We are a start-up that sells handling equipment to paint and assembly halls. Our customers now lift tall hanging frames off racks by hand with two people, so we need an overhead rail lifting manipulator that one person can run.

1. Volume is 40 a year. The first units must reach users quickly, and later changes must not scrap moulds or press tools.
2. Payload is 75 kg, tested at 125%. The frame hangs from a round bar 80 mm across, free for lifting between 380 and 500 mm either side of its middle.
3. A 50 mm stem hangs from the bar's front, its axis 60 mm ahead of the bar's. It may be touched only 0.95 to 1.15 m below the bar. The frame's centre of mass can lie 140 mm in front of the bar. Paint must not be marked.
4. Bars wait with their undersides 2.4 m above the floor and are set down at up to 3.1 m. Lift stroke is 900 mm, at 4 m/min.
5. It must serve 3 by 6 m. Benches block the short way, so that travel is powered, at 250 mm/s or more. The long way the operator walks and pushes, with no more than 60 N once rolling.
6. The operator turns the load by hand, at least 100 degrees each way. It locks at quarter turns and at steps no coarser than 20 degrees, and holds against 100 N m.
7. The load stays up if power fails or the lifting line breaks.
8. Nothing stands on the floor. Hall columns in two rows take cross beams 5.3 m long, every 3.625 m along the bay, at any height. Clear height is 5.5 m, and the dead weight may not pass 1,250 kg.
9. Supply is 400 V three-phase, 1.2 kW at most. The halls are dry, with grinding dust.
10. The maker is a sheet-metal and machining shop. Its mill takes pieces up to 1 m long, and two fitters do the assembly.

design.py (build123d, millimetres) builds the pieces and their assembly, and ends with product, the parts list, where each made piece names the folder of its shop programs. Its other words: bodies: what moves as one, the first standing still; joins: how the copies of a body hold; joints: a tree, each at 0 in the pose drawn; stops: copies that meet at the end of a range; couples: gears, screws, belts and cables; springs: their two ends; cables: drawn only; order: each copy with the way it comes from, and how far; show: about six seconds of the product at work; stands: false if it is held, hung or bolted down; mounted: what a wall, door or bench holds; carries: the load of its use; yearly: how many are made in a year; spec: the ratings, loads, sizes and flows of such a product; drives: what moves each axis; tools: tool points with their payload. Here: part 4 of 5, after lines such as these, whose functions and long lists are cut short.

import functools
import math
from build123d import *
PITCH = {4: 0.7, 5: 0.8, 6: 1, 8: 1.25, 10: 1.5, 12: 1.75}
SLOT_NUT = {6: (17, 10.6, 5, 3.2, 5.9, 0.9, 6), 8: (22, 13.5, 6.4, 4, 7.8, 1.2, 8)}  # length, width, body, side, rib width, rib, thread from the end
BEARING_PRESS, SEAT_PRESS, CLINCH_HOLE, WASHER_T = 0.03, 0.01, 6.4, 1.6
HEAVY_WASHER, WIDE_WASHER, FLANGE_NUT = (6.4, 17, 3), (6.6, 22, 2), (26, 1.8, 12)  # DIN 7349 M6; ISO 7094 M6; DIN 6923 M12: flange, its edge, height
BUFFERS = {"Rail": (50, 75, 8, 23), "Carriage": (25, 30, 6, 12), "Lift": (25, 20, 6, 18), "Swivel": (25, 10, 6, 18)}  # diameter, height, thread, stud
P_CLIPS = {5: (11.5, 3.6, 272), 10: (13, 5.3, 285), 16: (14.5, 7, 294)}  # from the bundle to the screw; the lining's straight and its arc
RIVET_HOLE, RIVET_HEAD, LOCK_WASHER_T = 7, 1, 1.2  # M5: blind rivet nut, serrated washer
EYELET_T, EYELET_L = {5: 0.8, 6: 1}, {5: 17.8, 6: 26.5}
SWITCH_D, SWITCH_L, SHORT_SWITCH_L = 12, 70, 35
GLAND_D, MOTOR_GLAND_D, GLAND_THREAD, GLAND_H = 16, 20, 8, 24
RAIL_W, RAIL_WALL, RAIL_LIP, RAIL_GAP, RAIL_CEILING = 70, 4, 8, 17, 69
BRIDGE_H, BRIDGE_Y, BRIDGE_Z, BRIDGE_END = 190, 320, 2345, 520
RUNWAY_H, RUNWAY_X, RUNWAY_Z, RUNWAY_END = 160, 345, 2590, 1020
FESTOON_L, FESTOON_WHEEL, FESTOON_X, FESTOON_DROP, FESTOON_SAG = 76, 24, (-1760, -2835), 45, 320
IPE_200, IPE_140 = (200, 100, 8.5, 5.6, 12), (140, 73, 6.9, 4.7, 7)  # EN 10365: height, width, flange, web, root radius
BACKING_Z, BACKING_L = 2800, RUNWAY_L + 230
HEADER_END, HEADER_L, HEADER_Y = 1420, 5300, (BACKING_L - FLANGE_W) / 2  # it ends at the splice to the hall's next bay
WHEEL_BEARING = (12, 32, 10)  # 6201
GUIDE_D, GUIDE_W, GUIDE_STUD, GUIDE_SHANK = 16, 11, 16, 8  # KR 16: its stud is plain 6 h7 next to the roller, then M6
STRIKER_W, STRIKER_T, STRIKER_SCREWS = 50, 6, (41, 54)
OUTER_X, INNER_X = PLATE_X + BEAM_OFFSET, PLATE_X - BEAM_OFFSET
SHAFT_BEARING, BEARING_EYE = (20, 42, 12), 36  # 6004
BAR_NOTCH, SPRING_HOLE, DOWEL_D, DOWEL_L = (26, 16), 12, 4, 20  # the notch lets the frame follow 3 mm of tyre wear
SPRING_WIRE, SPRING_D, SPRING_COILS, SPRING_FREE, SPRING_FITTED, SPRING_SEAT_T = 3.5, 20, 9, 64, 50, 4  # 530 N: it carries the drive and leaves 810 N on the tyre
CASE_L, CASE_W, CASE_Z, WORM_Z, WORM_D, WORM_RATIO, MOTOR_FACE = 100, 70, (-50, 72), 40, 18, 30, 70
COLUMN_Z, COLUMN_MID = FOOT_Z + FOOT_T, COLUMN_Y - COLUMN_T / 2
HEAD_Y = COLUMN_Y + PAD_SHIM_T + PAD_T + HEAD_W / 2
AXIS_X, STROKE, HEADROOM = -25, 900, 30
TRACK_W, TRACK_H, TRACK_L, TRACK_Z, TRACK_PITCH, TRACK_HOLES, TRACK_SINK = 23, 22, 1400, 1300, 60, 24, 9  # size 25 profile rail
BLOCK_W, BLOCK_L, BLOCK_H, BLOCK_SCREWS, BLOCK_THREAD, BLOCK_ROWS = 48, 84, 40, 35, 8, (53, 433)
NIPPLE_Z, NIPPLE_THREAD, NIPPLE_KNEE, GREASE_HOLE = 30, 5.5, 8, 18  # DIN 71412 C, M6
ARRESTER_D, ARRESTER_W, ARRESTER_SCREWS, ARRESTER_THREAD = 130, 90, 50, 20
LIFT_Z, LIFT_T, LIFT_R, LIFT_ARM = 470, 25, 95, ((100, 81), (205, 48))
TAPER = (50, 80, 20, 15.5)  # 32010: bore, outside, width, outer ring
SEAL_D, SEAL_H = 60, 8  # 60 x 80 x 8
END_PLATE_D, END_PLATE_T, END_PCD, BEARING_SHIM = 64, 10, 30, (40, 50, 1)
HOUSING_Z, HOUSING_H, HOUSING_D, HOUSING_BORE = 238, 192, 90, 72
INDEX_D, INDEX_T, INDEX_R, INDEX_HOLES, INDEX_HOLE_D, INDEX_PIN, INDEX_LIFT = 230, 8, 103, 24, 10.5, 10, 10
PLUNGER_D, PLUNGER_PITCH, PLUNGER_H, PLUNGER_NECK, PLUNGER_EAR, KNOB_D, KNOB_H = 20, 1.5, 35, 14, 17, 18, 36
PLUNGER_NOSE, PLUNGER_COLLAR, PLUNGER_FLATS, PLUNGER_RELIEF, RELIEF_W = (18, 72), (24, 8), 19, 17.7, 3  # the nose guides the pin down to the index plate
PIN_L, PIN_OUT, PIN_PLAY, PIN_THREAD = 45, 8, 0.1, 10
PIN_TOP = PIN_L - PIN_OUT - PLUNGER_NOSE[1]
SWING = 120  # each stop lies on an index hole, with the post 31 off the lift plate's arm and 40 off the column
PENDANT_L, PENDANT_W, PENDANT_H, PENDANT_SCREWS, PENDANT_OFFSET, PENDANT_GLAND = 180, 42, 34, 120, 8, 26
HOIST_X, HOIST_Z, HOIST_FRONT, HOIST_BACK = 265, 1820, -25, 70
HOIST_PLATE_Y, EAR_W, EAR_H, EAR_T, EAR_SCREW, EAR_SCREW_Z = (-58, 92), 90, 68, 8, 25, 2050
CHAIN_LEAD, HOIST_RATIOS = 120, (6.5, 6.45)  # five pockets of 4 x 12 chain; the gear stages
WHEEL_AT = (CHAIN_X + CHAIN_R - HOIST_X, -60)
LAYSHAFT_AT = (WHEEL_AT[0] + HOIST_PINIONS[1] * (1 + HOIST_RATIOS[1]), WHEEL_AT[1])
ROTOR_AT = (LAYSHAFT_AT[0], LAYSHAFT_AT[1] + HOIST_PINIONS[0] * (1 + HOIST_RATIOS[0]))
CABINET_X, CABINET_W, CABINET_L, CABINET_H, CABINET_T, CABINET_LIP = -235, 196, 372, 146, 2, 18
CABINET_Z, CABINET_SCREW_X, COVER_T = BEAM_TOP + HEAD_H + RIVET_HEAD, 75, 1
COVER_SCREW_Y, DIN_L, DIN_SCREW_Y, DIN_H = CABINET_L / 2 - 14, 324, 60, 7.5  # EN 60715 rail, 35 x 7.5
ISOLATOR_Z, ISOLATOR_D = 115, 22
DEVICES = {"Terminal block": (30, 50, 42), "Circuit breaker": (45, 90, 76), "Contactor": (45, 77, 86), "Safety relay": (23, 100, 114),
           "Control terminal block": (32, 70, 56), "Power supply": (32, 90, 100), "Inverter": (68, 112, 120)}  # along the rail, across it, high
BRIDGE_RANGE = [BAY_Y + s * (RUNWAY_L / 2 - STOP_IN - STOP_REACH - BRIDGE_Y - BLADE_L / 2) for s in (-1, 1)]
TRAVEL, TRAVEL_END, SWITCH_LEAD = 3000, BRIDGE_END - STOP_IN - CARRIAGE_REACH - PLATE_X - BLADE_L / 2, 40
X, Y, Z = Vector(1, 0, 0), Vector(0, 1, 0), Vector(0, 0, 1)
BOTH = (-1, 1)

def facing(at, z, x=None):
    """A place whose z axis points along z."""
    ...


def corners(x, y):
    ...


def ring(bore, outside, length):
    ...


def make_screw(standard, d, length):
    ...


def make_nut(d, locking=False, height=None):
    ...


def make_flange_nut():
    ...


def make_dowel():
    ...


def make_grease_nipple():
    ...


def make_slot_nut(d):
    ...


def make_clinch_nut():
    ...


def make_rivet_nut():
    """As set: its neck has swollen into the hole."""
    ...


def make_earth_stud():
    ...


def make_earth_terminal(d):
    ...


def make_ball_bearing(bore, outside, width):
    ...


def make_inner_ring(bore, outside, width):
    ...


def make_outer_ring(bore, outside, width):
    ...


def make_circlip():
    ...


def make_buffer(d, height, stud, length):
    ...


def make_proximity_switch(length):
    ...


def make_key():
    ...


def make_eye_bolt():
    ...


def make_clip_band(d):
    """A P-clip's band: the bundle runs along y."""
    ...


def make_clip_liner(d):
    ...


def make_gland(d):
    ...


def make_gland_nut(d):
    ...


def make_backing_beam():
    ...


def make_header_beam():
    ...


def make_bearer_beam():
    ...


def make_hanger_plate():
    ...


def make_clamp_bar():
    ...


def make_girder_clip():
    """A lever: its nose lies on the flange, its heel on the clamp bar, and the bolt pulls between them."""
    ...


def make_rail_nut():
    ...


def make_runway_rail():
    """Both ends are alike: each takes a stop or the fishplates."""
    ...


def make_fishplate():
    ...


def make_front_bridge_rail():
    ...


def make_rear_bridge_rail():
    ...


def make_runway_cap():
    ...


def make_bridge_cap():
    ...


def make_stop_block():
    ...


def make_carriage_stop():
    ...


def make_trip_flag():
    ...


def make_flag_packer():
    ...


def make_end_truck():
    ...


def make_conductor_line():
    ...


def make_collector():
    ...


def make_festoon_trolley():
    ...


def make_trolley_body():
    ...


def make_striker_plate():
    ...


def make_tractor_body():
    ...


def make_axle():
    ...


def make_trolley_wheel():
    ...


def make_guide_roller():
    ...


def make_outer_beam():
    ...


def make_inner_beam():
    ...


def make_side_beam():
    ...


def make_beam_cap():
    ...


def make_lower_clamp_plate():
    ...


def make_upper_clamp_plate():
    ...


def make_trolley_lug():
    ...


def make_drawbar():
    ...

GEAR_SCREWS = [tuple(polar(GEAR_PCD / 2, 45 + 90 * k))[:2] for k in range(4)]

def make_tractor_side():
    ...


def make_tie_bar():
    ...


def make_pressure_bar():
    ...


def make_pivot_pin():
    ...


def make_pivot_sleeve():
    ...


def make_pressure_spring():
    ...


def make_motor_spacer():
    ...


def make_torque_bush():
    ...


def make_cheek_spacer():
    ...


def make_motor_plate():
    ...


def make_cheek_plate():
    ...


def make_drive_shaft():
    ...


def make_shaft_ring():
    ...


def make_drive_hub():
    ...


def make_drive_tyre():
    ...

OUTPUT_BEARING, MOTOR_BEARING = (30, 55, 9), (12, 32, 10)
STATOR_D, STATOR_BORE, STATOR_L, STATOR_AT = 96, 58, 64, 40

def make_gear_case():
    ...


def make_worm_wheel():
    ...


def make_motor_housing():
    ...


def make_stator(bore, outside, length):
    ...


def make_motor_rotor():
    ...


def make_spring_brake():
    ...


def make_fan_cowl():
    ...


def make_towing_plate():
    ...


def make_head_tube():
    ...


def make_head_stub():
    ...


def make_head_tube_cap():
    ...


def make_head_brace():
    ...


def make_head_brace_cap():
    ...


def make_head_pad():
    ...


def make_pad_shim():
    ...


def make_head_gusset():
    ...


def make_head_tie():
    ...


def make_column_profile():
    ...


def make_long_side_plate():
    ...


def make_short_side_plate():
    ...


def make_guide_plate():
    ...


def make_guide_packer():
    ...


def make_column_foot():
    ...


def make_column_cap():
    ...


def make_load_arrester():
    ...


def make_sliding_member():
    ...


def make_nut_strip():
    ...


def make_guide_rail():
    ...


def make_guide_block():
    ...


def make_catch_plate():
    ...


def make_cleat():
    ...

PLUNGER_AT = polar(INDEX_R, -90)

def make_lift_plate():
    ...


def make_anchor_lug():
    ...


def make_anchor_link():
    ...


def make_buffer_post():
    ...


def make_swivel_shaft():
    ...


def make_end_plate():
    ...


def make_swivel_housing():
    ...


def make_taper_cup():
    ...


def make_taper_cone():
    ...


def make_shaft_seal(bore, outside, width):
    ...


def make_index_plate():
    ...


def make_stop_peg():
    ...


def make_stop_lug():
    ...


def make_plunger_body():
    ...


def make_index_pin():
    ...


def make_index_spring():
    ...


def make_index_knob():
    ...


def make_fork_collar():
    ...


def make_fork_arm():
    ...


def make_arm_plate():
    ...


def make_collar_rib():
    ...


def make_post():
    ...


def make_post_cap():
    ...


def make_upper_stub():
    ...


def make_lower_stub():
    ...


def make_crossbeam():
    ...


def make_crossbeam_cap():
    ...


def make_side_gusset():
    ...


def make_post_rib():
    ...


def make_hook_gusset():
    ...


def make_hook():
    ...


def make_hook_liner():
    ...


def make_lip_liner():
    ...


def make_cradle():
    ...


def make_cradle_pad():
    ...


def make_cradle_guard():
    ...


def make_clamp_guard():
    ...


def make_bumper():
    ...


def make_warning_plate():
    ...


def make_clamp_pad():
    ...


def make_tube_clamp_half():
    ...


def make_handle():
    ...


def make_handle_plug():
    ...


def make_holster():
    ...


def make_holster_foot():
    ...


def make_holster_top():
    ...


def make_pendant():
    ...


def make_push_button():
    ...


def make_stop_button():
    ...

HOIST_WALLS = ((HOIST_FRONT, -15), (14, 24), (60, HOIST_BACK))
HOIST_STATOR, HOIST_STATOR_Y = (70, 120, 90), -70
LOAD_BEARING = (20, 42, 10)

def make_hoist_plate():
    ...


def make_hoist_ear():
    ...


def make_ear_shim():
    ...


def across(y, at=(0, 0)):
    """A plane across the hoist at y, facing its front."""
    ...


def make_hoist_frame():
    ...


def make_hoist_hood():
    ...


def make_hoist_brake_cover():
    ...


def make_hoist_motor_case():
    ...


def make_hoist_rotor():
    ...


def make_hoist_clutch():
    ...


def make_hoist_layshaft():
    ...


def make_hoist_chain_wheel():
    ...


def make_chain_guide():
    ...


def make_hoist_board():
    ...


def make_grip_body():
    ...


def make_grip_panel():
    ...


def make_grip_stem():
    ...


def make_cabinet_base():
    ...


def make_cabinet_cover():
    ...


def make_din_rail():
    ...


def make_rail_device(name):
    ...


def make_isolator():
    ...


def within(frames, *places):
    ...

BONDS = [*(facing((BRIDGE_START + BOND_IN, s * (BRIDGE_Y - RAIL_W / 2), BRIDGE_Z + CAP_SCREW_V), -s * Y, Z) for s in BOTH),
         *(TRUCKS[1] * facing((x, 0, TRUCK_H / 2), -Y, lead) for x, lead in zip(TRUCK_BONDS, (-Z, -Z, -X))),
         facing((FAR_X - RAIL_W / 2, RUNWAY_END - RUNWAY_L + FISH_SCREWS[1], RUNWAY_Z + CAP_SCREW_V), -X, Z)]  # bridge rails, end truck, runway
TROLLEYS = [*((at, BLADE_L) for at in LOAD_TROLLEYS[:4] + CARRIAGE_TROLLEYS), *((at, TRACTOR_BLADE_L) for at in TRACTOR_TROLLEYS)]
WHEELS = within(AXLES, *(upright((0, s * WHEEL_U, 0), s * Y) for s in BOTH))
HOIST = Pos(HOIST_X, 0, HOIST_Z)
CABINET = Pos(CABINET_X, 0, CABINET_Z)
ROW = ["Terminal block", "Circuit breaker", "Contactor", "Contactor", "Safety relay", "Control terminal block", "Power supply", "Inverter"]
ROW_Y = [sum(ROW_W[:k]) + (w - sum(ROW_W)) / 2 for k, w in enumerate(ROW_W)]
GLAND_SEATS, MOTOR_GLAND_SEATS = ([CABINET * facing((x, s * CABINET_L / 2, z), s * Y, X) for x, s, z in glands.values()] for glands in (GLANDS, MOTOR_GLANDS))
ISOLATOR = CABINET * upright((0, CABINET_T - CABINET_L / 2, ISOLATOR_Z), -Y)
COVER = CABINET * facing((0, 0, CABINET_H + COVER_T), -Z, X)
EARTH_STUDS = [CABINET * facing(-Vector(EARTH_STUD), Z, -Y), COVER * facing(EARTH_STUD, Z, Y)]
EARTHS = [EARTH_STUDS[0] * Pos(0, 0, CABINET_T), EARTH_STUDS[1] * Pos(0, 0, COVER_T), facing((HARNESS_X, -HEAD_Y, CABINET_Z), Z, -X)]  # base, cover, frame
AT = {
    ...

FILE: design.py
    "Hoist rotor": [HOIST * facing((ROTOR_AT[0], 0, ROTOR_AT[1]), Y)],
    "Hoist clutch": [HOIST * across(HOIST_FRONT - 4, ROTOR_AT).location],
    "Hoist layshaft": [HOIST * facing((LAYSHAFT_AT[0], 0, LAYSHAFT_AT[1]), Y)],
    "Hoist chain wheel": [HOIST * facing((WHEEL_AT[0], 0, WHEEL_AT[1]), Y)],
    "Hoist chain guide": [HOIST * across(HOIST_WALLS[1][0], WHEEL_AT).location],
    "Hoist load bearing": [HOIST * across(back, WHEEL_AT).location for _, back in HOIST_WALLS],
    "Hoist shaft bearing": [HOIST * across(y, at).location for at, y in ((ROTOR_AT, -180), *((at, back) for at in (ROTOR_AT, LAYSHAFT_AT) for _, back in HOIST_WALLS[1:]))],
    "Hoist brake": [HOIST * facing((ROTOR_AT[0], HOIST_BACK, ROTOR_AT[1]), Y)],
    "Hoist encoder": [HOIST * facing((ROTOR_AT[0], HOIST_BACK + 32, ROTOR_AT[1]), Y)],
    "Hoist control board": [HOIST * Pos(0, HOIST_FRONT, 85)],
    # cabinet
    "Cabinet base": [CABINET],
    "Clinch nut": [CABINET * facing(at, -Z) for at in [*((0, s * DIN_SCREW_Y, 0) for s in BOTH),
                                                       *((x, y, CABINET_H - CABINET_T) for x, y in corners(CABINET_SCREW_X, COVER_SCREW_Y))]],
    "Cabinet cover": [COVER],
    "Earth stud": EARTH_STUDS,
    "Earth washer": EARTHS,
    "Earth terminal": within(EARTHS, Pos(0, 0, LOCK_WASHER_T)),
    "Earth nut": within(EARTHS[:2], Pos(0, 0, LOCK_WASHER_T + EYELET_T[5])),
    "Earth screw": within(EARTHS[2:], Pos(0, 0, LOCK_WASHER_T + EYELET_T[5])),
    "Cabinet screw with thread lock": [CABINET * Pos(x, y, CABINET_T) for x, y in corners(CABINET_SCREW_X, HEAD_Y)],
    "Cover screw": [CABINET * Pos(x, y, CABINET_H + COVER_T) for x, y in corners(CABINET_SCREW_X, COVER_SCREW_Y)],
    "DIN rail": [CABINET * Pos(0, 0, CABINET_T)],
    "DIN rail screw": [CABINET * Pos(0, s * DIN_SCREW_Y, CABINET_T + 1) for s in BOTH],
    **{name: [CABINET * Pos(0, y, CABINET_T + DIN_H) for kind, y in zip(ROW, ROW_Y) if kind == name] for name in DEVICES},
    "Cable gland": GLAND_SEATS,
    "Gland nut": within(GLAND_SEATS, facing((0, 0, -CABINET_T), -Z, X)),
    "Motor cable gland": MOTOR_GLAND_SEATS,
    "Motor gland nut": within(MOTOR_GLAND_SEATS, facing((0, 0, -CABINET_T), -Z, X)),
    "Isolator switch": [ISOLATOR],
    "Isolator nut": [ISOLATOR * Pos(0, 0, CABINET_T)],
}

SCREWS = {name: size for size, names in {
    ("ISO4762", 5, 16): ["Cabinet screw with thread lock", "Harness screw", "Earth screw"],
    ("ISO4762", 6, 10): ["Bond screw"],
    ("ISO4762", 6, 12): ["Side screw"],
    ("ISO4762", 6, 16): ["Shaft end screw with thread lock", "Cleat side screw", "Gearbox screw", "Fishplate screw"],
    ("ISO4762", 6, 20): ["Pad screw", "Rail cap screw", "Column cap screw", "Cleat foot screw"],
    ("ISO4762", 6, 22): ["Guide rail screw"],
    ("ISO4762", 6, 25): ["Frame screw", "Guide plate screw"],
    ("ISO4762", 6, 45): ["Block screw", "Motor plate screw"],
    ("ISO4762", 6, 50): ["Tube clamp screw"],
    ("ISO4762", 6, 60): ["Cheek screw"],
    ("ISO4762", 8, 18): ["Drawbar screw with thread lock"],
    ("ISO4762", 8, 20): ["Peg screw"],
    ("ISO4762", 8, 22): ["Tie screw", "Locating screw"],
    ("ISO4762", 8, 25): ["End plate screw"],
    ("ISO4762", 8, 30): ["Lift plate screw", "Catch screw", "Hanging screw"],
    ("ISO4762", 8, 130): ["Beam screw", "Pressure screw"],
    ("ISO4762", 8, 150): ["Hoist plate screw"],
    ("ISO4762", 10, 25): ["Trolley screw", "Ear screw", "Arrester screw"],
    ("ISO4762", 10, 30): ["Swivel screw"],
    ("ISO7380", 5, 6): ["Lead clip screw"],
    ("ISO7380", 5, 8): ["Cable clip screw", "Pendant screw", "Cover screw", "DIN rail screw"],
    ("ISO7380", 5, 12): ["Towing screw"],
    ("ISO7380", 6, 12): ["Line screw"],
    ("ISO7380", 6, 20): ["Flag screw"],
    ("ISO10642", 5, 10): ["Liner screw", "Lip screw"],
    ("ISO10642", 5, 14): ["Cradle screw"],
    ("ISO10642", 5, 16): ["Striker screw"],
    ("ISO10642", 6, 25): ["Foot screw"],
    ("ISO4017", 8, 20): ["Index bolt"],
    ("ISO4017", 8, 60): ["Collar bolt"],
    ("ISO4017", 10, 35): ["Bearer bolt"],
    ("ISO4017", 10, 90): ["Stop bolt"],
    ("ISO4017", 12, 30): ["Truck bolt", "Hanger rail bolt"],
    ("ISO4017", 12, 40): ["Girder bolt", "Anchor bolt"],
    ("ISO4017", 12, 100): ["Hanger bolt"],
    ("ROD", 5, PLUNGER_H - PIN_TOP + 2 * PIN_THREAD): ["Index rod"],
}.items() for name in names}


def placed(name, piece):
    return [at * piece for at in AT[name]]


def screws(name):
    return placed(name, make_screw(*SCREWS[name]))


if __name__ == "__main__":
    assembly = Compound(children=[
        AT["Header beam"][0] * make_header_beam(),  # Header beam-1
        *placed("Backing beam", make_backing_beam()),  # Backing beam
        *placed("Bearer beam", make_bearer_beam()),  # Bearer beam
        *screws("Girder bolt"),  # Girder bolt
        *placed("Girder nut", make_nut(12, locking=True)),  # Girder nut
        *screws("Bearer bolt"),  # Bearer bolt
        *placed("Bearer nut", make_nut(10, locking=True)),  # Bearer nut
        *placed("Clamp bar", make_clamp_bar()),  # Clamp bar
        *placed("Girder clip", make_girder_clip()),  # Girder clip
        *screws("Hanger bolt"),  # Hanger bolt
        *placed("Hanger upper nut", make_flange_nut()),  # Hanger upper nut
        *placed("Hanger lower nut", make_flange_nut()),  # Hanger lower nut
        *placed("Hanger plate", make_hanger_plate()),  # Hanger plate
        *placed("Hanger rail nut", make_rail_nut()),  # Hanger rail nut
        *screws("Hanger rail bolt"),  # Hanger rail bolt
        *placed("Runway rail", make_runway_rail()),  # Runway rail
        *placed("Fishplate", make_fishplate()),  # Fishplate
        *screws("Fishplate screw"),  # Fishplate screw
        *placed("Runway cap", make_runway_cap()),  # Runway cap
        *screws("Rail cap screw"),  # Rail cap screw
        *placed("Rail cap washer", ring(6.4, 12, WASHER_T)),  # Rail cap washer
        *placed("Stop block", make_stop_block()),  # Stop block
        *placed("Rail buffer", make_buffer(*BUFFERS["Rail"])),  # Rail buffer
        *screws("Stop bolt"),  # Stop bolt
        *placed("Stop nut", make_nut(10, locking=True)),  # Stop nut
        AT["Conductor line"][0] * make_conductor_line(),  # Conductor line-1
        *screws("Line screw"),  # Line screw
        *placed("Bond washer", ring(6.4, 11, LOCK_WASHER_T)),  # Bond washer
        *placed("Bond terminal", make_earth_terminal(6)),  # Bond terminal
        *screws("Bond screw"),  # Bond screw
        AT["Front bridge rail"][0] * make_front_bridge_rail(),  # Front bridge rail-1
        AT["Rear bridge rail"][0] * make_rear_bridge_rail(),  # Rear bridge rail-1
        *placed("Bridge cap", make_bridge_cap()),  # Bridge cap
        *placed("Carriage stop", make_carriage_stop()),  # Carriage stop
        *placed("Carriage buffer", make_buffer(*BUFFERS["Carriage"])),  # Carriage buffer
        *placed("End truck", make_end_truck()),  # End truck
        *placed("Truck rail nut", make_rail_nut()),  # Truck rail nut
        *screws("Truck bolt"),  # Truck bolt
        AT["Current collector"][0] * make_collector(),  # Current collector-1
        *placed("Flag packer", make_flag_packer()),  # Flag packer
        *placed("Trip flag", make_trip_flag()),  # Trip flag
        *screws("Flag screw"),  # Flag screw
        *placed("Festoon trolley", make_festoon_trolley()),  # Festoon trolley
        *placed("Trolley body", make_trolley_body()),  # Trolley body
        *placed("Tractor body", make_tractor_body()),  # Tractor body
        *placed("Axle", make_axle()),  # Axle
        *placed("Trolley wheel", make_trolley_wheel()),  # Trolley wheel
        *placed("Wheel bearing outer ring", make_outer_ring(*WHEEL_BEARING)),  # Wheel bearing outer ring
        *placed("Wheel bearing inner ring", make_inner_ring(*WHEEL_BEARING)),  # Wheel bearing inner ring
        *placed("Wheel circlip", make_circlip()),  # Wheel circlip
        *placed("Guide roller", make_guide_roller()),  # Guide roller
        *placed("Counter axle", make_axle()),  # Counter axle
        *placed("Counter bearing outer ring", make_outer_ring(*WHEEL_BEARING)),  # Counter bearing outer ring
        *placed("Counter bearing inner ring", make_inner_ring(*WHEEL_BEARING)),  # Counter bearing inner ring
        *placed("Counter circlip", make_circlip()),  # Counter circlip
        *placed("Striker plate", make_striker_plate()),  # Striker plate
        *screws("Striker screw"),  # Striker screw
        *screws("Trolley screw"),  # Trolley screw
        *placed("Outer beam", make_outer_beam()),  # Outer beam
        *placed("Inner beam", make_inner_beam()),  # Inner beam
        *placed("Side beam", make_side_beam()),  # Side beam
        *placed("Beam cap", make_beam_cap()),  # Beam cap
        *placed("Lower clamp plate", make_lower_clamp_plate()),  # Lower clamp plate
        *placed("Upper clamp plate", make_upper_clamp_plate()),  # Upper clamp plate
        *placed("Trolley lug", make_trolley_lug()),  # Trolley lug
        *screws("Beam screw"),  # Beam screw
        *screws("Locating screw"),  # Locating screw
        *placed("Locating slot nut", make_slot_nut(8)),  # Locating slot nut
        *placed("Drawbar", make_drawbar()),  # Drawbar
        *screws("Drawbar screw with thread lock"),  # Drawbar screw with thread lock
        *placed("Tractor side", make_tractor_side()),  # Tractor side
        *placed("Shaft bearing outer ring", make_outer_ring(*SHAFT_BEARING)),  # Shaft bearing outer ring
        *placed("Shaft bearing inner ring", make_inner_ring(*SHAFT_BEARING)),  # Shaft bearing inner ring
        *placed("Tie bar", make_tie_bar()),  # Tie bar
        *placed("Frame dowel", make_dowel()),  # Frame dowel
        *placed("Pressure bar", make_pressure_bar()),  # Pressure bar
        *screws("Frame screw"),  # Frame screw
        *placed("Pivot pin", make_pivot_pin()),  # Pivot pin
        *placed("Pivot sleeve", make_pivot_sleeve()),  # Pivot sleeve
        *placed("Pressure spring", make_pressure_spring()),  # Pressure spring
        *placed("Pressure washer", ring(8.4, 21, SPRING_SEAT_T)),  # Pressure washer
        *screws("Pressure screw"),  # Pressure screw
        *placed("Drive shaft", make_drive_shaft()),  # Drive shaft
        *placed("Shaft key", make_key()),  # Shaft key
        *placed("Shaft end washer", ring(*WIDE_WASHER)),  # Shaft end washer
        *screws("Shaft end screw with thread lock"),  # Shaft end screw with thread lock
        *placed("Shaft ring", make_shaft_ring()),  # Shaft ring
        *placed("Drive hub", make_drive_hub()),  # Drive hub
        *placed("Drive tyre", make_drive_tyre()),  # Drive tyre
        *placed("Motor spacer", make_motor_spacer()),  # Motor spacer
        *placed("Torque bush", make_torque_bush()),  # Torque bush
        *placed("Motor plate", make_motor_plate()),  # Motor plate
        *screws("Gearbox screw"),  # Gearbox screw
        *placed("Bush washer", ring(*WIDE_WASHER)),  # Bush washer
        *screws("Motor plate screw"),  # Motor plate screw
        *placed("Cheek spacer", make_cheek_spacer()),  # Cheek spacer
        *placed("Cheek plate", make_cheek_plate()),  # Cheek plate
        *screws("Cheek screw"),  # Cheek screw
        *placed("Travel limit switch", make_proximity_switch(SWITCH_L)),  # Travel limit switch
        *placed("Travel switch nut", make_nut(12, height=6)),  # Travel switch nut
        *placed("Gear case", make_gear_case()),  # Gear case
        *placed("Worm wheel", make_worm_wheel()),  # Worm wheel
        *placed("Output bearing", make_ball_bearing(*OUTPUT_BEARING)),  # Output bearing
        *placed("Output seal", make_shaft_seal(*OUTPUT_BEARING[:2], 7)),  # Output seal
        *placed("Motor housing", make_motor_housing()),  # Motor housing
        *placed("Motor stator", make_stator(STATOR_BORE, STATOR_D, STATOR_L)),  # Motor stator
        *placed("Motor rotor", make_motor_rotor()),  # Motor rotor
        *placed("Motor bearing", make_ball_bearing(*MOTOR_BEARING)),  # Motor bearing
        *placed("Motor brake", make_spring_brake()),  # Motor brake
        *placed("Fan cowl", make_fan_cowl()),  # Fan cowl
        AT["Towing plate"][0] * make_towing_plate(),  # Towing plate-1
        *screws("Towing screw"),  # Towing screw
        AT["Cable clip band"][0] * make_clip_band(10),  # Cable clip band-1
        AT["Cable clip liner"][0] * make_clip_liner(10),  # Cable clip liner-1
        *screws("Cable clip screw"),  # Cable clip screw
        *placed("Head tube", make_head_tube()),  # Head tube
        *placed("Head stub", make_head_stub()),  # Head stub
        *placed("Head tube cap", make_head_tube_cap()),  # Head tube cap
        *placed("Head brace", make_head_brace()),  # Head brace
        *placed("Head brace cap", make_head_brace_cap()),  # Head brace cap
        *placed("Head pad", make_head_pad()),  # Head pad
        *placed("Pad shim", make_pad_shim()),  # Pad shim
        *placed("Head gusset", make_head_gusset()),  # Head gusset
        *placed("Head tie", make_head_tie()),  # Head tie
        *screws("Tie screw"),  # Tie screw
        *placed("Tie slot nut", make_slot_nut(8)),  # Tie slot nut
        *screws("Pad screw"),  # Pad screw
        *placed("Pad slot nut", make_slot_nut(6)),  # Pad slot nut
        *screws("Hanging screw"),  # Hanging screw
        *placed("Rivet nut", make_rivet_nut()),  # Rivet nut
        AT["Harness clip band"][0] * make_clip_band(16),  # Harness clip band-1
        AT["Harness clip liner"][0] * make_clip_liner(16),  # Harness clip liner-1
        *screws("Harness screw"),  # Harness screw
        *placed("Column profile", make_column_profile()),  # Column profile
        AT["Long side plate"][0] * make_long_side_plate(),  # Long side plate-1
        AT["Short side plate"][0] * make_short_side_plate(),  # Short side plate-1
        AT["Guide plate"][0] * make_guide_plate(),  # Guide plate-1
        AT["Guide packer"][0] * make_guide_packer(),  # Guide packer-1
        *screws("Side screw"),  # Side screw
        *screws("Guide plate screw"),  # Guide plate screw
        *placed("Side slot nut", make_slot_nut(6)),  # Side slot nut
        *placed("Guide block", make_guide_block()),  # Guide block
        *placed("Grease nipple", make_grease_nipple()),  # Grease nipple
        *placed("Block washer", ring(*HEAVY_WASHER)),  # Block washer
        *screws("Block screw"),  # Block screw
        AT["Column foot"][0] * make_column_foot(),  # Column foot-1
        *screws("Foot screw"),  # Foot screw
        AT["Column cap"][0] * make_column_cap(),  # Column cap-1
        *screws("Column cap screw"),  # Column cap screw
        AT["Load arrester"][0] * make_load_arrester(),  # Load arrester-1
        *screws("Arrester screw"),  # Arrester screw
        *placed("Lead clinch nut", make_clinch_nut()),  # Lead clinch nut
        *placed("Lead clip band", make_clip_band(5)),  # Lead clip band
        *placed("Lead clip liner", make_clip_liner(5)),  # Lead clip liner
        *screws("Lead clip screw"),  # Lead clip screw
        *placed("Lift limit switch", make_proximity_switch(SHORT_SWITCH_L)),  # Lift limit switch
        *placed("Lift switch nut", make_nut(12, height=6)),  # Lift switch nut
        AT["Sliding member"][0] * make_sliding_member(),  # Sliding member-1
        AT["Guide rail"][0] * make_guide_rail(),  # Guide rail-1
        AT["Nut strip"][0] * make_nut_strip(),  # Nut strip-1
        *screws("Guide rail screw"),  # Guide rail screw
        AT["Catch plate"][0] * make_catch_plate(),  # Catch plate-1
        *screws("Catch screw"),  # Catch screw
        AT["Eye bolt"][0] * make_eye_bolt(),  # Eye bolt-1
        *placed("Lift buffer", make_buffer(*BUFFERS["Lift"])),  # Lift buffer
        AT["Buffer nut"][0] * make_nut(6),  # Buffer nut-1
        *placed("Cleat", make_cleat()),  # Cleat
        *screws("Cleat side screw"),  # Cleat side screw
        *placed("Cleat slot nut", make_slot_nut(6)),  # Cleat slot nut
        *screws("Cleat foot screw"),  # Cleat foot screw
        AT["Lift plate"][0] * make_lift_plate(),  # Lift plate-1
        *screws("Lift plate screw"),  # Lift plate screw
        AT["Buffer post"][0] * make_buffer_post(),  # Buffer post-1
        AT["Anchor lug"][0] * make_anchor_lug(),  # Anchor lug-1
        AT["Anchor link"][0] * make_anchor_link(),  # Anchor link-1
        *screws("Anchor bolt"),  # Anchor bolt
        *placed("Anchor nut", make_nut(12, locking=True)),  # Anchor nut
        AT["Grip body"][0] * make_grip_body(),  # Grip body-1
        AT["Grip panel"][0] * make_grip_panel(),  # Grip panel-1
        AT["Grip stem"][0] * make_grip_stem(),  # Grip stem-1
        AT["Swivel shaft"][0] * make_swivel_shaft(),  # Swivel shaft-1
        *screws("Swivel screw"),  # Swivel screw
        *placed("Swivel bearing cone", make_taper_cone()),  # Swivel bearing cone
        *placed("Swivel bearing cup", make_taper_cup()),  # Swivel bearing cup
        AT["Bearing shim"][0] * ring(*BEARING_SHIM),  # Bearing shim-1
        AT["End plate"][0] * make_end_plate(),  # End plate-1
        *screws("End plate screw"),  # End plate screw
        *placed("Stop lug", make_stop_lug()),  # Stop lug
        *placed("Swivel buffer", make_buffer(*BUFFERS["Swivel"])),  # Swivel buffer
        AT["Plunger body"][0] * make_plunger_body(),  # Plunger body-1
        AT["Index spring"][0] * make_index_spring(),  # Index spring-1
        AT["Index pin"][0] * make_index_pin(),  # Index pin-1
        *screws("Index rod"),  # Index rod
        AT["Index knob"][0] * make_index_knob(),  # Index knob-1
        AT["Swivel housing"][0] * make_swivel_housing(),  # Swivel housing-1
        AT["Swivel seal"][0] * make_shaft_seal(SEAL_D, TAPER[1], SEAL_H),  # Swivel seal-1
        AT["Index plate"][0] * make_index_plate(),  # Index plate-1
        *screws("Index bolt"),  # Index bolt
        AT["Stop peg"][0] * make_stop_peg(),  # Stop peg-1
        *screws("Peg screw"),  # Peg screw
        *screws("Collar bolt"),  # Collar bolt
        *placed("Collar nut", make_nut(8, locking=True)),  # Collar nut
        AT["Fork collar"][0] * make_fork_collar(),  # Fork collar-1
        AT["Fork arm"][0] * make_fork_arm(),  # Fork arm-1
        AT["Arm plate"][0] * make_arm_plate(),  # Arm plate-1
        *placed("Collar rib", make_collar_rib()),  # Collar rib
        AT["Post"][0] * make_post(),  # Post-1
        AT["Post cap"][0] * make_post_cap(),  # Post cap-1
        AT["Upper stub"][0] * make_upper_stub(),  # Upper stub-1
        AT["Crossbeam"][0] * make_crossbeam(),  # Crossbeam-1
        *placed("Crossbeam cap", make_crossbeam_cap()),  # Crossbeam cap
        *placed("Side gusset", make_side_gusset()),  # Side gusset
        AT["Post rib"][0] * make_post_rib(),  # Post rib-1
        *placed("Hook", make_hook()),  # Hook
        *placed("Hook gusset", make_hook_gusset()),  # Hook gusset
        *placed("Hook liner", make_hook_liner()),  # Hook liner
        *placed("Lip liner", make_lip_liner()),  # Lip liner
        *screws("Liner screw"),  # Liner screw
        *screws("Lip screw"),  # Lip screw
        AT["Lower stub"][0] * make_lower_stub(),  # Lower stub-1
        AT["Cradle"][0] * make_cradle(),  # Cradle-1
        *placed("Cradle pad", make_cradle_pad()),  # Cradle pad
        *screws("Cradle screw"),  # Cradle screw
        AT["Cradle guard"][0] * make_cradle_guard(),  # Cradle guard-1
        AT["Bumper"][0] * make_bumper(),  # Bumper-1
        AT["Warning plate"][0] * make_warning_plate(),  # Warning plate-1
        AT["Clamp pad"][0] * make_clamp_pad(),  # Clamp pad-1
        *placed("Tube clamp half", make_tube_clamp_half()),  # Tube clamp half
        *screws("Tube clamp screw"),  # Tube clamp screw
        AT["Clamp guard"][0] * make_clamp_guard(),  # Clamp guard-1
        AT["Handle"][0] * make_handle(),  # Handle-1
        *placed("Handle plug", make_handle_plug()),  # Handle plug
        AT["Holster"][0] * make_holster(),  # Holster-1
        AT["Holster top"][0] * make_holster_top(),  # Holster top-1
        AT["Holster foot"][0] * make_holster_foot(),  # Holster foot-1
        AT["Pendant"][0] * make_pendant(),  # Pendant-1
        *placed("Push button", make_push_button()),  # Push button
        AT["Emergency stop button"][0] * make_stop_button(),  # Emergency stop button-1
        *screws("Pendant screw"),  # Pendant screw
        AT["Hoist plate"][0] * make_hoist_plate(),  # Hoist plate-1
        *placed("Hoist ear", make_hoist_ear()),  # Hoist ear
        *screws("Hoist plate screw"),  # Hoist plate screw
        *placed("Hoist plate nut", make_nut(8, locking=True)),  # Hoist plate nut
        *placed("Ear shim", make_ear_shim()),  # Ear shim
        *screws("Ear screw"),  # Ear screw
        AT["Hoist frame"][0] * make_hoist_frame(),  # Hoist frame-1
        AT["Hoist hood"][0] * make_hoist_hood(),  # Hoist hood-1
        AT["Hoist brake cover"][0] * make_hoist_brake_cover(),  # Hoist brake cover-1
        AT["Hoist motor case"][0] * make_hoist_motor_case(),  # Hoist motor case-1
        AT["Hoist stator"][0] * make_stator(*HOIST_STATOR),  # Hoist stator-1
        AT["Hoist rotor"][0] * make_hoist_rotor(),  # Hoist rotor-1
        AT["Hoist clutch"][0] * make_hoist_clutch(),  # Hoist clutch-1
        AT["Hoist layshaft"][0] * make_hoist_layshaft(),  # Hoist layshaft-1
        AT["Hoist chain wheel"][0] * make_hoist_chain_wheel(),  # Hoist chain wheel-1
        AT["Hoist chain guide"][0] * make_chain_guide(),  # Hoist chain guide-1
        *placed("Hoist load bearing", make_ball_bearing(*LOAD_BEARING)),  # Hoist load bearing
        *placed("Hoist shaft bearing", make_ball_bearing(*MOTOR_BEARING)),  # Hoist shaft bearing
        AT["Hoist brake"][0] * make_spring_brake(),  # Hoist brake-1
        AT["Hoist encoder"][0] * ring(12.2, 58, 20),  # Hoist encoder-1
        AT["Hoist control board"][0] * make_hoist_board(),  # Hoist control board-1
        AT["Cabinet base"][0] * make_cabinet_base(),  # Cabinet base-1
        *placed("Clinch nut", make_clinch_nut()),  # Clinch nut
        AT["Cabinet cover"][0] * make_cabinet_cover(),  # Cabinet cover-1
        *placed("Earth stud", make_earth_stud()),  # Earth stud
        *placed("Earth washer", ring(5.3, 10, LOCK_WASHER_T)),  # Earth washer
        *placed("Earth terminal", make_earth_terminal(5)),  # Earth terminal
        *placed("Earth nut", make_nut(5, locking=True)),  # Earth nut
        *screws("Earth screw"),  # Earth screw
        *screws("Cabinet screw with thread lock"),  # Cabinet screw with thread lock
        *screws("Cover screw"),  # Cover screw
        AT["DIN rail"][0] * make_din_rail(),  # DIN rail-1
        *screws("DIN rail screw"),  # DIN rail screw
        AT["Terminal block"][0] * make_rail_device("Terminal block"),  # Terminal block-1
        AT["Circuit breaker"][0] * make_rail_device("Circuit breaker"),  # Circuit breaker-1
        *placed("Contactor", make_rail_device("Contactor")),  # Contactor
        AT["Safety relay"][0] * make_rail_device("Safety relay"),  # Safety relay-1
        AT["Control terminal block"][0] * make_rail_device("Control terminal block"),  # Control terminal block-1
        AT["Power supply"][0] * make_rail_device("Power supply"),  # Power supply-1
        AT["Inverter"][0] * make_rail_device("Inverter"),  # Inverter-1
        *placed("Cable gland", make_gland(GLAND_D)),  # Cable gland
        *placed("Gland nut", make_gland_nut(GLAND_D)),  # Gland nut
        *placed("Motor cable gland", make_gland(MOTOR_GLAND_D)),  # Motor cable gland
        *placed("Motor gland nut", make_gland_nut(MOTOR_GLAND_D)),  # Motor gland nut
        AT["Isolator switch"][0] * make_isolator(),  # Isolator switch-1
        AT["Isolator nut"][0] * ring(ISOLATOR_D, 30, 6),  # Isolator nut-1
    ])


# ================================================================ pieces
STEEL, SHEET, ALLOY, EXTRUDED = "mild steel S235", "steel DC01", "aluminium 6061-T6", "aluminium 6063-T6"
ORANGE, ZINC, ANODISED = "#f59310 paint", "zinc steel", "anodised aluminium"
MADE = {
    (STEEL, ORANGE): ["End truck", "Lower clamp plate", "Upper clamp plate",
                      "Trolley lug", "Towing plate", "Head tube", "Head stub", "Head tube cap", "Head brace", "Head brace cap", "Head pad", "Head gusset", "Head tie",
                      "Column cap", "Lift plate", "Buffer post", "Stop lug", "Anchor lug", "Fork collar",
                      "Fork arm", "Arm plate", "Collar rib", "Post", "Post cap", "Upper stub", "Crossbeam", "Crossbeam cap", "Side gusset", "Post rib", "Hook",
                      "Hook gusset", "Lower stub", "Cradle", "Clamp pad", "Handle", "Holster", "Holster top", "Holster foot", "Hoist plate", "Hoist ear"],
    (STEEL, ZINC): ["Hanger plate", "Clamp bar", "Girder clip", "Trip flag", "Trolley body", "Tractor body", "Striker plate", "Drawbar", "Pivot sleeve", "Motor spacer",
                    "Cheek spacer", "Fishplate", "Nut strip", "Catch plate", "Index plate"],
    (STEEL, "blackened steel"): ["Anchor link"],
    (SHEET, "light grey paint"): ["Cabinet base", "Cabinet cover"],
    ("stainless steel 304", "stainless steel"): ["Pad shim", "Ear shim"],
    (EXTRUDED, ANODISED): ["Runway rail", "Front bridge rail", "Rear bridge rail", "Outer beam", "Inner beam", "Side beam", "Column profile", "Sliding member", "Cleat"],
    (ALLOY, "aluminium"): ["Stop block", "Carriage stop", "Flag packer", "Tractor side", "Tie bar", "Pressure bar", "Motor plate", "Cheek plate", "Guide packer"],
    (ALLOY, ORANGE): ["Guide plate", "Column foot"],
    ("aluminium 5052-H32", ORANGE): ["Long side plate", "Short side plate"],
    ("aluminium 5052-H32", "#f4ee10 paint"): ["Warning plate"],
    ("steel C45", "blackened steel"): ["Axle", "Pivot pin", "Drive shaft", "Shaft ring", "End plate", "Index pin", "Index knob"],
    ("steel C45", ZINC): ["Swivel housing", "Plunger body", "Stop peg"],
    ("alloy steel 42CrMo4", ZINC): ["Swivel shaft"],
    ("spring steel", "blackened steel"): ["Pressure spring", "Index spring"],
    ("acetal (POM)", "black plastic"): ["Runway cap", "Bridge cap"],
    ("acetal (POM)", "white plastic"): ["Trolley wheel"],
    ("acetal (POM)", "#c8703c plastic"): ["Cradle pad"],
    ("TPU", "#5a4030 plastic"): ["Hook liner", "Lip liner", "Torque bush"],
    ("foam", "#9a9c92 plastic"): ["Bumper", "Cradle guard", "Clamp guard"],
}


def thread(d, start, end, male=False, pitch=None):
    return {"male": male, "d": d, "pitch": pitch or PITCH[d], "from": list(start), "to": list(end)}


def bought(name, material, finish, grams, *threads):
    return {"bought": name, "material": material, "finish": finish, "grams": grams, **({"threads": list(threads)} if threads else {})}


GEARMOTOR = "worm gearbox size 40, 30:1, with IEC 63 B14 induction motor 0.25 kW 1350 rpm 400 V, thermal switch and spring brake 4 N m"
HOIST_UNIT = "electric chain hoist 250 kg, 4 m/min: motor 0.5 kW 1400 rpm 400 V, gearbox 42:1, slip clutch, spring brake 4 N m, encoder, limit inputs"
GRIP_UNIT = "in-line hoist grip with load cell, overload and slack-chain cut-out, 24 V"
PENDANT_UNIT = "control pendant 24 V, four hold-to-run buttons, reset button and two-channel emergency stop"
GUIDE_UNIT = f"profile rail and carriage 25, standard, {TRACK_L} long, 26.5 kN"
TAPER_UNIT = "taper roller bearing 32010, 50 x 80 x 20"
WHEEL_UNIT = "polyurethane drive wheel 125 x 70, keyed bore 20"
CLIP_UNITS = {name: f"P-clip {d} mm, band 12 wide, rubber-lined steel, M5" for name, d in zip(("Lead", "Cable", "Harness"), P_CLIPS)}
BRIGHT_SCREWS = ("Side screw", "Frame screw", "Cheek screw", "Motor plate screw", "Earth screw", "Bond screw")
SILVER, DARK = "#c4c6c6 paint", "#33383e plastic"

PIECES = {
    **{name: {"folder": name.lower().replace(" ", "_"), "material": material, "finish": finish} for (material, finish), names in MADE.items() for name in names},
    **{f"{name} rail nut": {"folder": "rail_nut", "material": STEEL, "finish": ZINC} for name in ("Hanger", "Truck")},
    "Counter axle": {"folder": "axle", "material": "steel C45", "finish": "blackened steel"},
    **{f"{name} beam": bought(f"rolled beam IPE {section[0]} EN 10365, S235, {length} long, drilled and painted", STEEL, ORANGE, round(per_mm * length))
       for name, section, length, per_mm in (("Header", IPE_200, HEADER_L, 22.4), ("Backing", IPE_200, BACKING_L, 22.4), ("Bearer", IPE_140, HEADER_L, 12.9))},
    **{name: {"bought": f"{standard} M{d}x{length}", "finish": "blackened steel" if standard == "ISO4762" and name not in BRIGHT_SCREWS else ZINC}
       for name, (standard, d, length) in SCREWS.items()},
    **{name: {"bought": "ISO7040 M12"} for name in ("Girder nut", "Anchor nut")},
    **{name: bought("serrated flange nut M12, class 8, zinc plated, DIN 6923", "steel, class 8", ZINC, 22.3, thread(12, (0, 0, 0), (0, 0, FLANGE_NUT[2])))
       for name in ("Hanger lower nut", "Hanger upper nut")},
    **{name: {"bought": "ISO4035 M12x1"} for name in ("Travel switch nut", "Lift switch nut")},
    **{name: {"bought": "ISO7040 M10"} for name in ("Stop nut", "Bearer nut")},
    **{name: {"bought": "ISO7040 M8"} for name in ("Collar nut", "Hoist plate nut")},
    "Frame dowel": {"bought": f"ISO2338 {DOWEL_D}x{DOWEL_L}"},
    "Rail cap washer": {"bought": "ISO7089 M6"},
    **{name: {"bought": "CLINCH M5"} for name in ("Clinch nut", "Lead clinch nut")},
    "Buffer nut": {"bought": "ISO4032 M6"},
    "Earth nut": {"bought": "ISO7040 M5"},
    "Earth stud": {"bought": "STUD M5x12"},
    "Earth washer": bought("serrated lock washer DIN 6798 A 5.3", "spring steel", ZINC, 0.3),
    "Earth terminal": bought("crimp ring terminal M5, blue, 1.5-2.5 mm2", "copper, tinned", "tin", 0.9),
    "Bond washer": bought("serrated lock washer DIN 6798 A 6.4", "spring steel", ZINC, 0.4),
    "Bond terminal": bought("crimp ring terminal M6, yellow, 4-6 mm2", "copper, tinned", "tin", 2.06),
    "Rivet nut": bought("blind rivet nut M5, flat head, sheet 0.5-3, steel", "zinc steel", ZINC, 2, thread(5, (0, 0, -6.5), (0, 0, -12))),
    "Pressure washer": bought("heavy washer DIN 7349, 8.4 x 21 x 4", "mild steel", ZINC, 9),
    "Block washer": bought("heavy washer DIN 7349, 6.4 x 17 x 3", "mild steel", ZINC, 4.6),
    **{name: bought("extra large washer ISO 7094, 6.6 x 22 x 2", "mild steel", ZINC, 5) for name in ("Shaft end washer", "Bush washer")},
    **{f"{name} bearing {side} ring": {"bought": f"BEARING {size}"} for name, size in (("Wheel", 6201), ("Counter", 6201), ("Shaft", 6004)) for side in ("outer", "inner")},

    **{f"{name} slot nut": bought(f"T-slot nut for profile, slot {d}, M{d}, drop-in with ball, steel", "mild steel", ZINC, grams,
                                  thread(d, (0, 0, SLOT_NUT[d][5]), (0, 0, -SLOT_NUT[d][2])))
       for name, d, grams in (("Tie", 8, 12.6), ("Locating", 8, 12.6), ("Pad", 6, 6.1), ("Side", 6, 6.1), ("Cleat", 6, 6.1))},
    **{f"{name} buffer": bought(f"{kind} {d} x {height} with one stud M{stud} x {length}", "rubber", "black rubber", grams, thread(stud, (0, 0, 0), (0, 0, -length), True))
       for (name, (d, height, stud, length)), kind, grams
       in zip(BUFFERS.items(), ("cellular polyurethane crane buffer, 200 J,", *["rubber stop buffer"] * 3), (115, 25, 19, 14))},
    **{f"{name} limit switch": bought(f"inductive proximity switch M12x1, {length} long, 24 V, 6 mm", "brass", "chrome", grams,
                                      thread(12, (0, 0, 0), (0, 0, length), True, 1))
       for name, length, grams in (("Travel", SWITCH_L, 30), ("Lift", SHORT_SWITCH_L, 18))},
    **{f"{name} circlip": {**bought("shaft circlip DIN 471 12 x 1, groove 11.5 x 1.1", "spring steel", "blackened steel", 0.5), "flexible": True} for name in ("Wheel", "Counter")},
    "Guide roller": bought("stud track roller KR 16, sealed", "bearing steel", "ground steel", 19, thread(6, (0, 0, -GUIDE_SHANK), (0, 0, -GUIDE_STUD), True)),
    "Conductor line": bought("enclosed conductor line, 4 poles, 400 V 40 A, with joints, hangers and feed box", "PVC", "grey plastic", 14500),
    "Current collector": bought("current collector, 4 poles, 400 V 25 A, with towing arm", "PA6", "black plastic", 700),
    "Festoon trolley": bought("cable trolley for crane rail", "PA6", "black plastic", 150),
    "Beam cap": bought("profile end cap 80 x 110, push-in", "PA6", "#3a3d46 plastic", 45),
    "Shaft key": bought("parallel key DIN 6885 A 6 x 6 x 32", "steel C45", "steel", 8.7),
    "Drive hub": bought(WHEEL_UNIT, "aluminium", "aluminium", 620),
    "Drive tyre": bought(WHEEL_UNIT, "polyurethane rubber", "#8a5a10 plastic", 430),
    "Gear case": bought(GEARMOTOR, "aluminium", SILVER, 1400, *(thread(6, (x, s * CASE_W / 2, z), (x, s * (CASE_W / 2 - 10), z)) for s in BOTH for x, z in GEAR_SCREWS)),
    "Worm wheel": bought(GEARMOTOR, "bronze", "bronze", 650),
    "Output bearing": bought(GEARMOTOR, "bearing steel", "ground steel", 85),
    "Output seal": bought(GEARMOTOR, "rubber", "black rubber", 10),
    "Motor housing": bought(GEARMOTOR, "aluminium", SILVER, 1200),
    "Motor stator": bought(GEARMOTOR, "electrical steel", "copper", 2100),
    "Motor rotor": bought(GEARMOTOR, "steel", "steel", 1400),
    "Motor bearing": bought(GEARMOTOR, "bearing steel", "ground steel", 37),
    "Motor brake": bought(GEARMOTOR, "steel", "blackened steel", 800),
    "Fan cowl": bought(GEARMOTOR, "mild steel", SILVER, 220),
    **{f"{name} clip band": bought(CLIP_UNITS[name], "zinc steel", ZINC, grams) for name, grams in zip(CLIP_UNITS, (4.2, 5.4, 6.8))},
    **{f"{name} clip liner": bought(CLIP_UNITS[name], "rubber", "black rubber", grams) for name, grams in zip(CLIP_UNITS, (0.6, 1.1, 1.7))},
    "Guide rail": bought(GUIDE_UNIT, "bearing steel", "ground steel", 4490),
    "Guide block": bought(GUIDE_UNIT, "bearing steel", "ground steel", 510, thread(6, (BLOCK_L / 2, 0, NIPPLE_Z), (BLOCK_L / 2 - NIPPLE_THREAD - 2, 0, NIPPLE_Z)),
                          *(thread(6, (x, y, BLOCK_H), (x, y, BLOCK_H - BLOCK_THREAD)) for x, y in corners(BLOCK_SCREWS / 2, BLOCK_SCREWS / 2))),
    "Grease nipple": bought("grease nipple M6, DIN 71412 C, 90 degrees", "zinc steel", ZINC, 8.3, thread(6, (0, 0, -NIPPLE_THREAD), (0, 0, 0), True)),
    # Arrester and eye bolt are rated above the 326 kg at which the hoist's clutch slips
    "Load arrester": bought("retracting load arrester 350 kg, 2 m of steel rope", "aluminium", "yellow paint", 4200,
                            *(thread(10, (s * ARRESTER_SCREWS / 2, 0, 0), (s * ARRESTER_SCREWS / 2, 0, -ARRESTER_THREAD)) for s in BOTH)),
    "Eye bolt": bought("eye bolt DIN580 M12, 340 kg, steel C15E, zinc-plated", "forged steel C15E", ZINC, 163, thread(12, (0, 0, 0), (0, 0, -20.5), True)),
    "Grip body": bought(GRIP_UNIT, "aluminium", DARK, 1300),
    "Grip panel": bought(GRIP_UNIT, "PC", "#6f9cd0 plastic", 20),
    "Grip stem": bought(GRIP_UNIT, "alloy steel", ZINC, 420),
    "Swivel bearing cone": bought(TAPER_UNIT, "bearing steel 100Cr6", "ground steel", 240),
    "Swivel bearing cup": bought(TAPER_UNIT, "bearing steel 100Cr6", "ground steel", 120),
    "Bearing shim": bought("shim ring 40 x 50 x 1, steel, DIN 988", "steel", "steel", 5.5),
    "Swivel seal": bought("radial lip seal DIN 3760, 60 x 80 x 8, NBR", "rubber", "black rubber", 38.7),
    "Tube clamp half": bought("tube clamp half DIN 3015, 28 mm, aluminium", "aluminium", "aluminium", 65),
    "Handle plug": bought("domed tube plug 28", "TPE", "#f59310 plastic", 6),
    "Pendant": bought(PENDANT_UNIT, "PA6", "#1f5f9e plastic", 260, *(thread(5, (0, s * PENDANT_SCREWS / 2, 0), (0, s * PENDANT_SCREWS / 2, 8)) for s in BOTH)),
    "Push button": bought(PENDANT_UNIT, "PA6", "black plastic", 10),
    "Emergency stop button": bought(PENDANT_UNIT, "PA6", "#c0141e plastic", 25),
    "Hoist frame": bought(HOIST_UNIT, "aluminium", "#e0301c paint", 5600,
                          *(thread(10, (INNER_X - HOIST_X + x, y, EAR_SCREW_Z - HOIST_Z), (INNER_X - HOIST_X + x, y + deep, EAR_SCREW_Z - HOIST_Z))
                                                                           for x in (-EAR_SCREW, EAR_SCREW) for y, deep in ((HOIST_FRONT, 20), (HOIST_BACK, -20)))),
    "Hoist hood": bought(HOIST_UNIT, "ABS", DARK, 1300),
    "Hoist brake cover": bought(HOIST_UNIT, "ABS", DARK, 250),
    "Hoist motor case": bought(HOIST_UNIT, "aluminium", "aluminium", 1000),
    "Hoist stator": bought(HOIST_UNIT, "electrical steel", "copper", 4300),
    "Hoist rotor": bought(HOIST_UNIT, "steel", "steel", 2500),
    "Hoist clutch": bought(HOIST_UNIT, "steel", "blackened steel", 280),
    "Hoist layshaft": bought(HOIST_UNIT, "hardened steel", "steel", 650),
    "Hoist chain wheel": bought(HOIST_UNIT, "hardened steel", "steel", 1400),
    "Hoist chain guide": bought(HOIST_UNIT, "hardened steel", "blackened steel", 170),
    "Hoist load bearing": bought(HOIST_UNIT, "bearing steel", "ground steel", 60),
    "Hoist shaft bearing": bought(HOIST_UNIT, "bearing steel", "ground steel", 37),
    "Hoist brake": bought(HOIST_UNIT, "steel", "blackened steel", 800),
    "Hoist encoder": bought(HOIST_UNIT, "aluminium", "black paint", 120),
    "Hoist control board": bought(HOIST_UNIT, "FR4", "green plastic", 350),
    "DIN rail": bought("top hat rail EN 60715, 35 x 7.5", "mild steel", ZINC, 120),
    "Terminal block": bought("rail terminal blocks 2.5 mm2 with earth terminal", "PA6", "grey plastic", 70),
    "Circuit breaker": bought("motor circuit breaker, 3 poles, 400 V 6.3 A, with phase failure trip", "PA6", "light grey plastic", 280),
    "Contactor": bought("contactor, 3 poles, 400 V 9 A, coil 24 V, with mirror contact", "PA6", "light grey plastic", 330),
    "Safety relay": bought("safety relay, two channels, 24 V, manual reset, feedback loop", "PA6", "yellow plastic", 190),
    "Control terminal block": bought("double-deck rail terminal blocks 1.5 mm2, 12 ways", "PA6", "grey plastic", 80),
    "Power supply": bought("rail power supply 400 V to 24 V 2.5 A", "PC", "grey plastic", 300),
    "Inverter": bought("frequency inverter 400 V 0.75 kW 2.3 A with brake output", "PC", "black plastic", 800),
    "Cable gland": bought("cable gland M16 x 1.5, cable 4 to 10 mm, nylon", "PA6", "black plastic", 9, thread(GLAND_D, (0, 0, 0), (0, 0, -GLAND_THREAD), True, 1.5)),
    "Gland nut": bought("gland locknut M16 x 1.5, nylon", "PA6", "black plastic", 2, thread(GLAND_D, (0, 0, 0), (0, 0, 5), pitch=1.5)),
    "Motor cable gland": bought("cable gland M20 x 1.5, cable 7 to 13 mm, nylon", "PA6", "black plastic", 13, thread(MOTOR_GLAND_D, (0, 0, 0), (0, 0, -GLAND_THREAD), True, 1.5)),
    "Motor gland nut": bought("gland locknut M20 x 1.5, nylon", "PA6", "black plastic", 2, thread(MOTOR_GLAND_D, (0, 0, 0), (0, 0, 5), pitch=1.5)),
    "Isolator switch": bought("isolator switch, 3 poles, 400 V 16 A, single-hole mounting", "PA6", "#c0141e plastic", 110, thread(ISOLATOR_D, (0, 0, 0), (0, 0, 14), True, 1)),
    "Isolator nut": bought("ring nut M22x1", "PA6", "yellow plastic", 3, thread(ISOLATOR_D, (0, 0, 0), (0, 0, 6), pitch=1)),
}
PIECES["Plunger body"]["threads"] = [thread(PLUNGER_D, (0, 0, -RELIEF_W), (0, 0, -LIFT_T), True, PLUNGER_PITCH)]
PIECES["Lift plate"]["threads"] = [thread(PLUNGER_D, PLUNGER_AT, PLUNGER_AT + LIFT_T * Z, pitch=PLUNGER_PITCH)]


# ================================================================ bodies and joints
def each(*names):
    return [f"{name}-{k + 1}" for name in names for k in range(len(AT[name]))]


def share(k, count, *names):
    """The copies that belong to the k-th of count like sets."""
    return [copy for name in names for copy in each(name)[k * len(AT[name]) // count:(k + 1) * len(AT[name]) // count]]


def between(first, last):
    """The names of pieces from one to another, in the order in which they are placed."""
    names = list(AT)
    return names[names.index(first):names.index(last) + 1]


def place_of(copy):
    name, k = copy.rsplit("-", 1)
    return AT[name][int(k) - 1]


def numbers(vector):
    return [round(value, 4) + 0.0 for value in Vector(vector)]


def point(copy, *at):
    return numbers((place_of(copy) * Pos(*at)).position)


def way_of(copy, local=Z):
    return numbers((place_of(copy) * Pos(local)).position - place_of(copy).position)


def on_trolley(k, *names):
    """The copies that sit on the k-th trolley."""
    at, length = TROLLEYS[k]
    spots = {copy: (at.inverse() * place_of(copy)).position for copy in each(*names)}
    return [copy for copy, spot in spots.items() if abs(spot.X) < length / 2 + STRIKER_T + 1 and math.hypot(spot.Y, spot.Z) < RAIL_CEILING]


def spindle(name, on, copy):
    return {"name": name, "type": "hinge", "on": on, "moves": name, "at": point(copy, 0, 0, 0), "axis": way_of(copy)}


SIDES = ("front", "rear")
BRIDGE_RAILS, BLADES = each("Front bridge rail", "Rear bridge rail"), each("Trolley body", "Tractor body")
TROLLEY_SETS = [[body, *on_trolley(k, "Axle", *between("Wheel bearing inner ring", "Trolley screw"))] for k, body in enumerate(BLADES)]
BOND_SETS = [share(k, len(BONDS), "Bond washer", "Bond terminal", "Bond screw") for k in range(len(BONDS))]
HOIST_SHAFTS = ("Hoist chain wheel", "Hoist layshaft", "Hoist rotor")
SMALL_BODIES = {
    **{f"wheel {k + 1}": share(k, len(WHEELS), "Trolley wheel", "Wheel bearing outer ring") for k in range(len(WHEELS))},
    **{f"counter roller {k + 1}": [copy] for k, copy in enumerate(each("Counter bearing outer ring"))},
    **{f"festoon {k + 1}": [copy] for k, copy in enumerate(each("Festoon trolley"))},
    **{f"{side} drive": share(k, 2, *between("Drive shaft", "Drive tyre"), "Worm wheel", "Shaft bearing inner ring") for k, side in enumerate(SIDES)},
    **{f"{side} rotor": share(k, 2, "Motor rotor") for k, side in enumerate(SIDES)},
    **{name.lower(): each(name) for name in HOIST_SHAFTS},
    "index pin": each("Index pin", "Index rod", "Index knob"),
}
LINKS = {
    "runway": each(*between("Header beam", "Hanger rail bolt")),
    "bridge": [*each(*between("Front bridge rail", "Flag screw")), *share(1, 2, *between("Rail cap screw", "Stop nut")), *sum(TROLLEY_SETS[:4], []),
               *sum(BOND_SETS[:-1], [])],
    "carriage": [*each(*between("Outer beam", "Lift switch nut"), *between("Hoist plate", "Isolator nut")), *sum(TROLLEY_SETS[4:], [])],
    "slide": each(*between("Sliding member", "Swivel bearing cone"), *between("Bearing shim", "Index spring")),
    "fork": each("Swivel bearing cup", *between("Swivel housing", "Pendant screw")),
}
APART = set(sum(SMALL_BODIES.values(), []))
BODIES = {**{name: [copy for copy in copies if copy not in APART] for name, copies in LINKS.items()}, **SMALL_BODIES}

CARRIAGE_RANGE, LIFT_RANGE, SWIVEL_RANGE = [TRAVEL_END - TRAVEL, TRAVEL_END], [HEADROOM - STROKE, HEADROOM], [-SWING, SWING]
FESTOON_RATIOS = (2 / 3, 1 / 3)
# The bridge is pushed by hand, and the fork turned by hand. The load chain only pulls: the slide sinks by its weight.
JOINTS = [
    {"name": "bridge", "type": "slide", "on": "runway", "moves": "bridge", "at": [RUNWAY_X, 0, RUNWAY_Z], "axis": [0, 1, 0], "range": BRIDGE_RANGE},
    {"name": "carriage", "type": "slide", "on": "bridge", "moves": "carriage", "at": [0, 0, BRIDGE_Z], "axis": [1, 0, 0], "range": CARRIAGE_RANGE},
    {"name": "lift", "type": "slide", "on": "carriage", "moves": "slide", "at": [AXIS_X, 0, COLUMN_Z], "axis": [0, 0, 1], "range": LIFT_RANGE},
    {"name": "index", "type": "turn-slide", "on": "slide", "moves": "index pin", "at": point("Index pin-1", 0, 0, 0), "axis": [0, 0, 1],
     "range": {"slide": [0, INDEX_LIFT], "turn": [0, 90]}, "after": {"index.slide": INDEX_LIFT}},
    {"name": "swivel", "type": "hinge", "on": "slide", "moves": "fork", "at": [AXIS_X, 0, HOUSING_Z + HOUSING_H / 2], "axis": [0, 0, 1], "range": SWIVEL_RANGE,
     "after": {"index.slide": INDEX_LIFT}, "holds_by": ["Index pin-1", "Index plate-1"]},
    *(spindle(f"{side} drive", "carriage", f"Drive shaft-{k + 1}") for k, side in enumerate(SIDES)),
    *(spindle(f"{side} rotor", "carriage", f"Motor rotor-{k + 1}") for k, side in enumerate(SIDES)),
    *(spindle(name.lower(), "carriage", f"{name}-1") for name in HOIST_SHAFTS),
    *({"name": f"festoon {k + 1}", "type": "slide", "on": "bridge", "moves": f"festoon {k + 1}", "at": [FESTOON_X[k], BRIDGE_Y, BRIDGE_Z], "axis": [1, 0, 0],
       "range": [ratio * end for end in CARRIAGE_RANGE]} for k, ratio in enumerate(FESTOON_RATIOS)),
    *(spindle(f"wheel {k + 1}", "bridge" if k < 16 else "carriage", copy) for k, copy in enumerate(each("Trolley wheel"))),
    *(spindle(f"counter roller {k + 1}", "carriage", copy) for k, copy in enumerate(each("Counter bearing outer ring"))),
]
END_STOPS = [{"joint": joint, "at": at, "between": pair} for joint, ends, pairs in (
    ("bridge", BRIDGE_RANGE, (["Striker plate-2", "Rail buffer-2"], ["Striker plate-1", "Rail buffer-1"])),
    ("carriage", CARRIAGE_RANGE, (["Striker plate-6", "Carriage buffer-3"], ["Striker plate-5", "Carriage buffer-1"])),
    ("lift", LIFT_RANGE, (["Lift buffer-1", "Guide packer-1"], ["Lift buffer-2", "Column foot-1"])),
    ("index.slide", [0, INDEX_LIFT], (["Index knob-1", "Plunger body-1"], ["Index pin-1", "Plunger body-1"])),
    ("swivel", SWIVEL_RANGE, (["Stop peg-1", "Swivel buffer-1"], ["Stop peg-1", "Swivel buffer-2"]))) for at, pair in zip(ends, pairs)]
COUPLES = [
    *({"follows": f"{side} drive", "drive": "carriage", "between": [f"Drive tyre-{k + 1}", BRIDGE_RAILS[k]], "friction": True} for k, side in enumerate(SIDES)),
    *({"follows": f"{side} rotor", "drive": f"{side} drive", "ratio": BOTH[k] * WORM_RATIO, "between": [f"Motor rotor-{k + 1}", f"Worm wheel-{k + 1}"], "unit": True}
      for k, side in enumerate(SIDES)),
    {"follows": "hoist chain wheel", "drive": "lift", "ratio": 360 / CHAIN_LEAD, "cable": True},
    {"follows": "hoist layshaft", "drive": "hoist chain wheel", "ratio": -HOIST_RATIOS[1], "between": ["Hoist layshaft-1", "Hoist chain wheel-1"], "unit": True},
    {"follows": "hoist rotor", "drive": "hoist layshaft", "ratio": -HOIST_RATIOS[0], "between": ["Hoist rotor-1", "Hoist layshaft-1"], "unit": True},
    *({"follows": f"festoon {k + 1}", "drive": "carriage", "ratio": ratio, "cable": True} for k, ratio in enumerate(FESTOON_RATIOS)),
]


# ================================================================ joins
def paired(kind, *pairs):
    """Joins each copy of the second piece to its copy of the first."""
    return [[each(first)[k * len(AT[first]) // len(AT[second])], copy, kind] for first, second in pairs for k, copy in enumerate(each(second))]
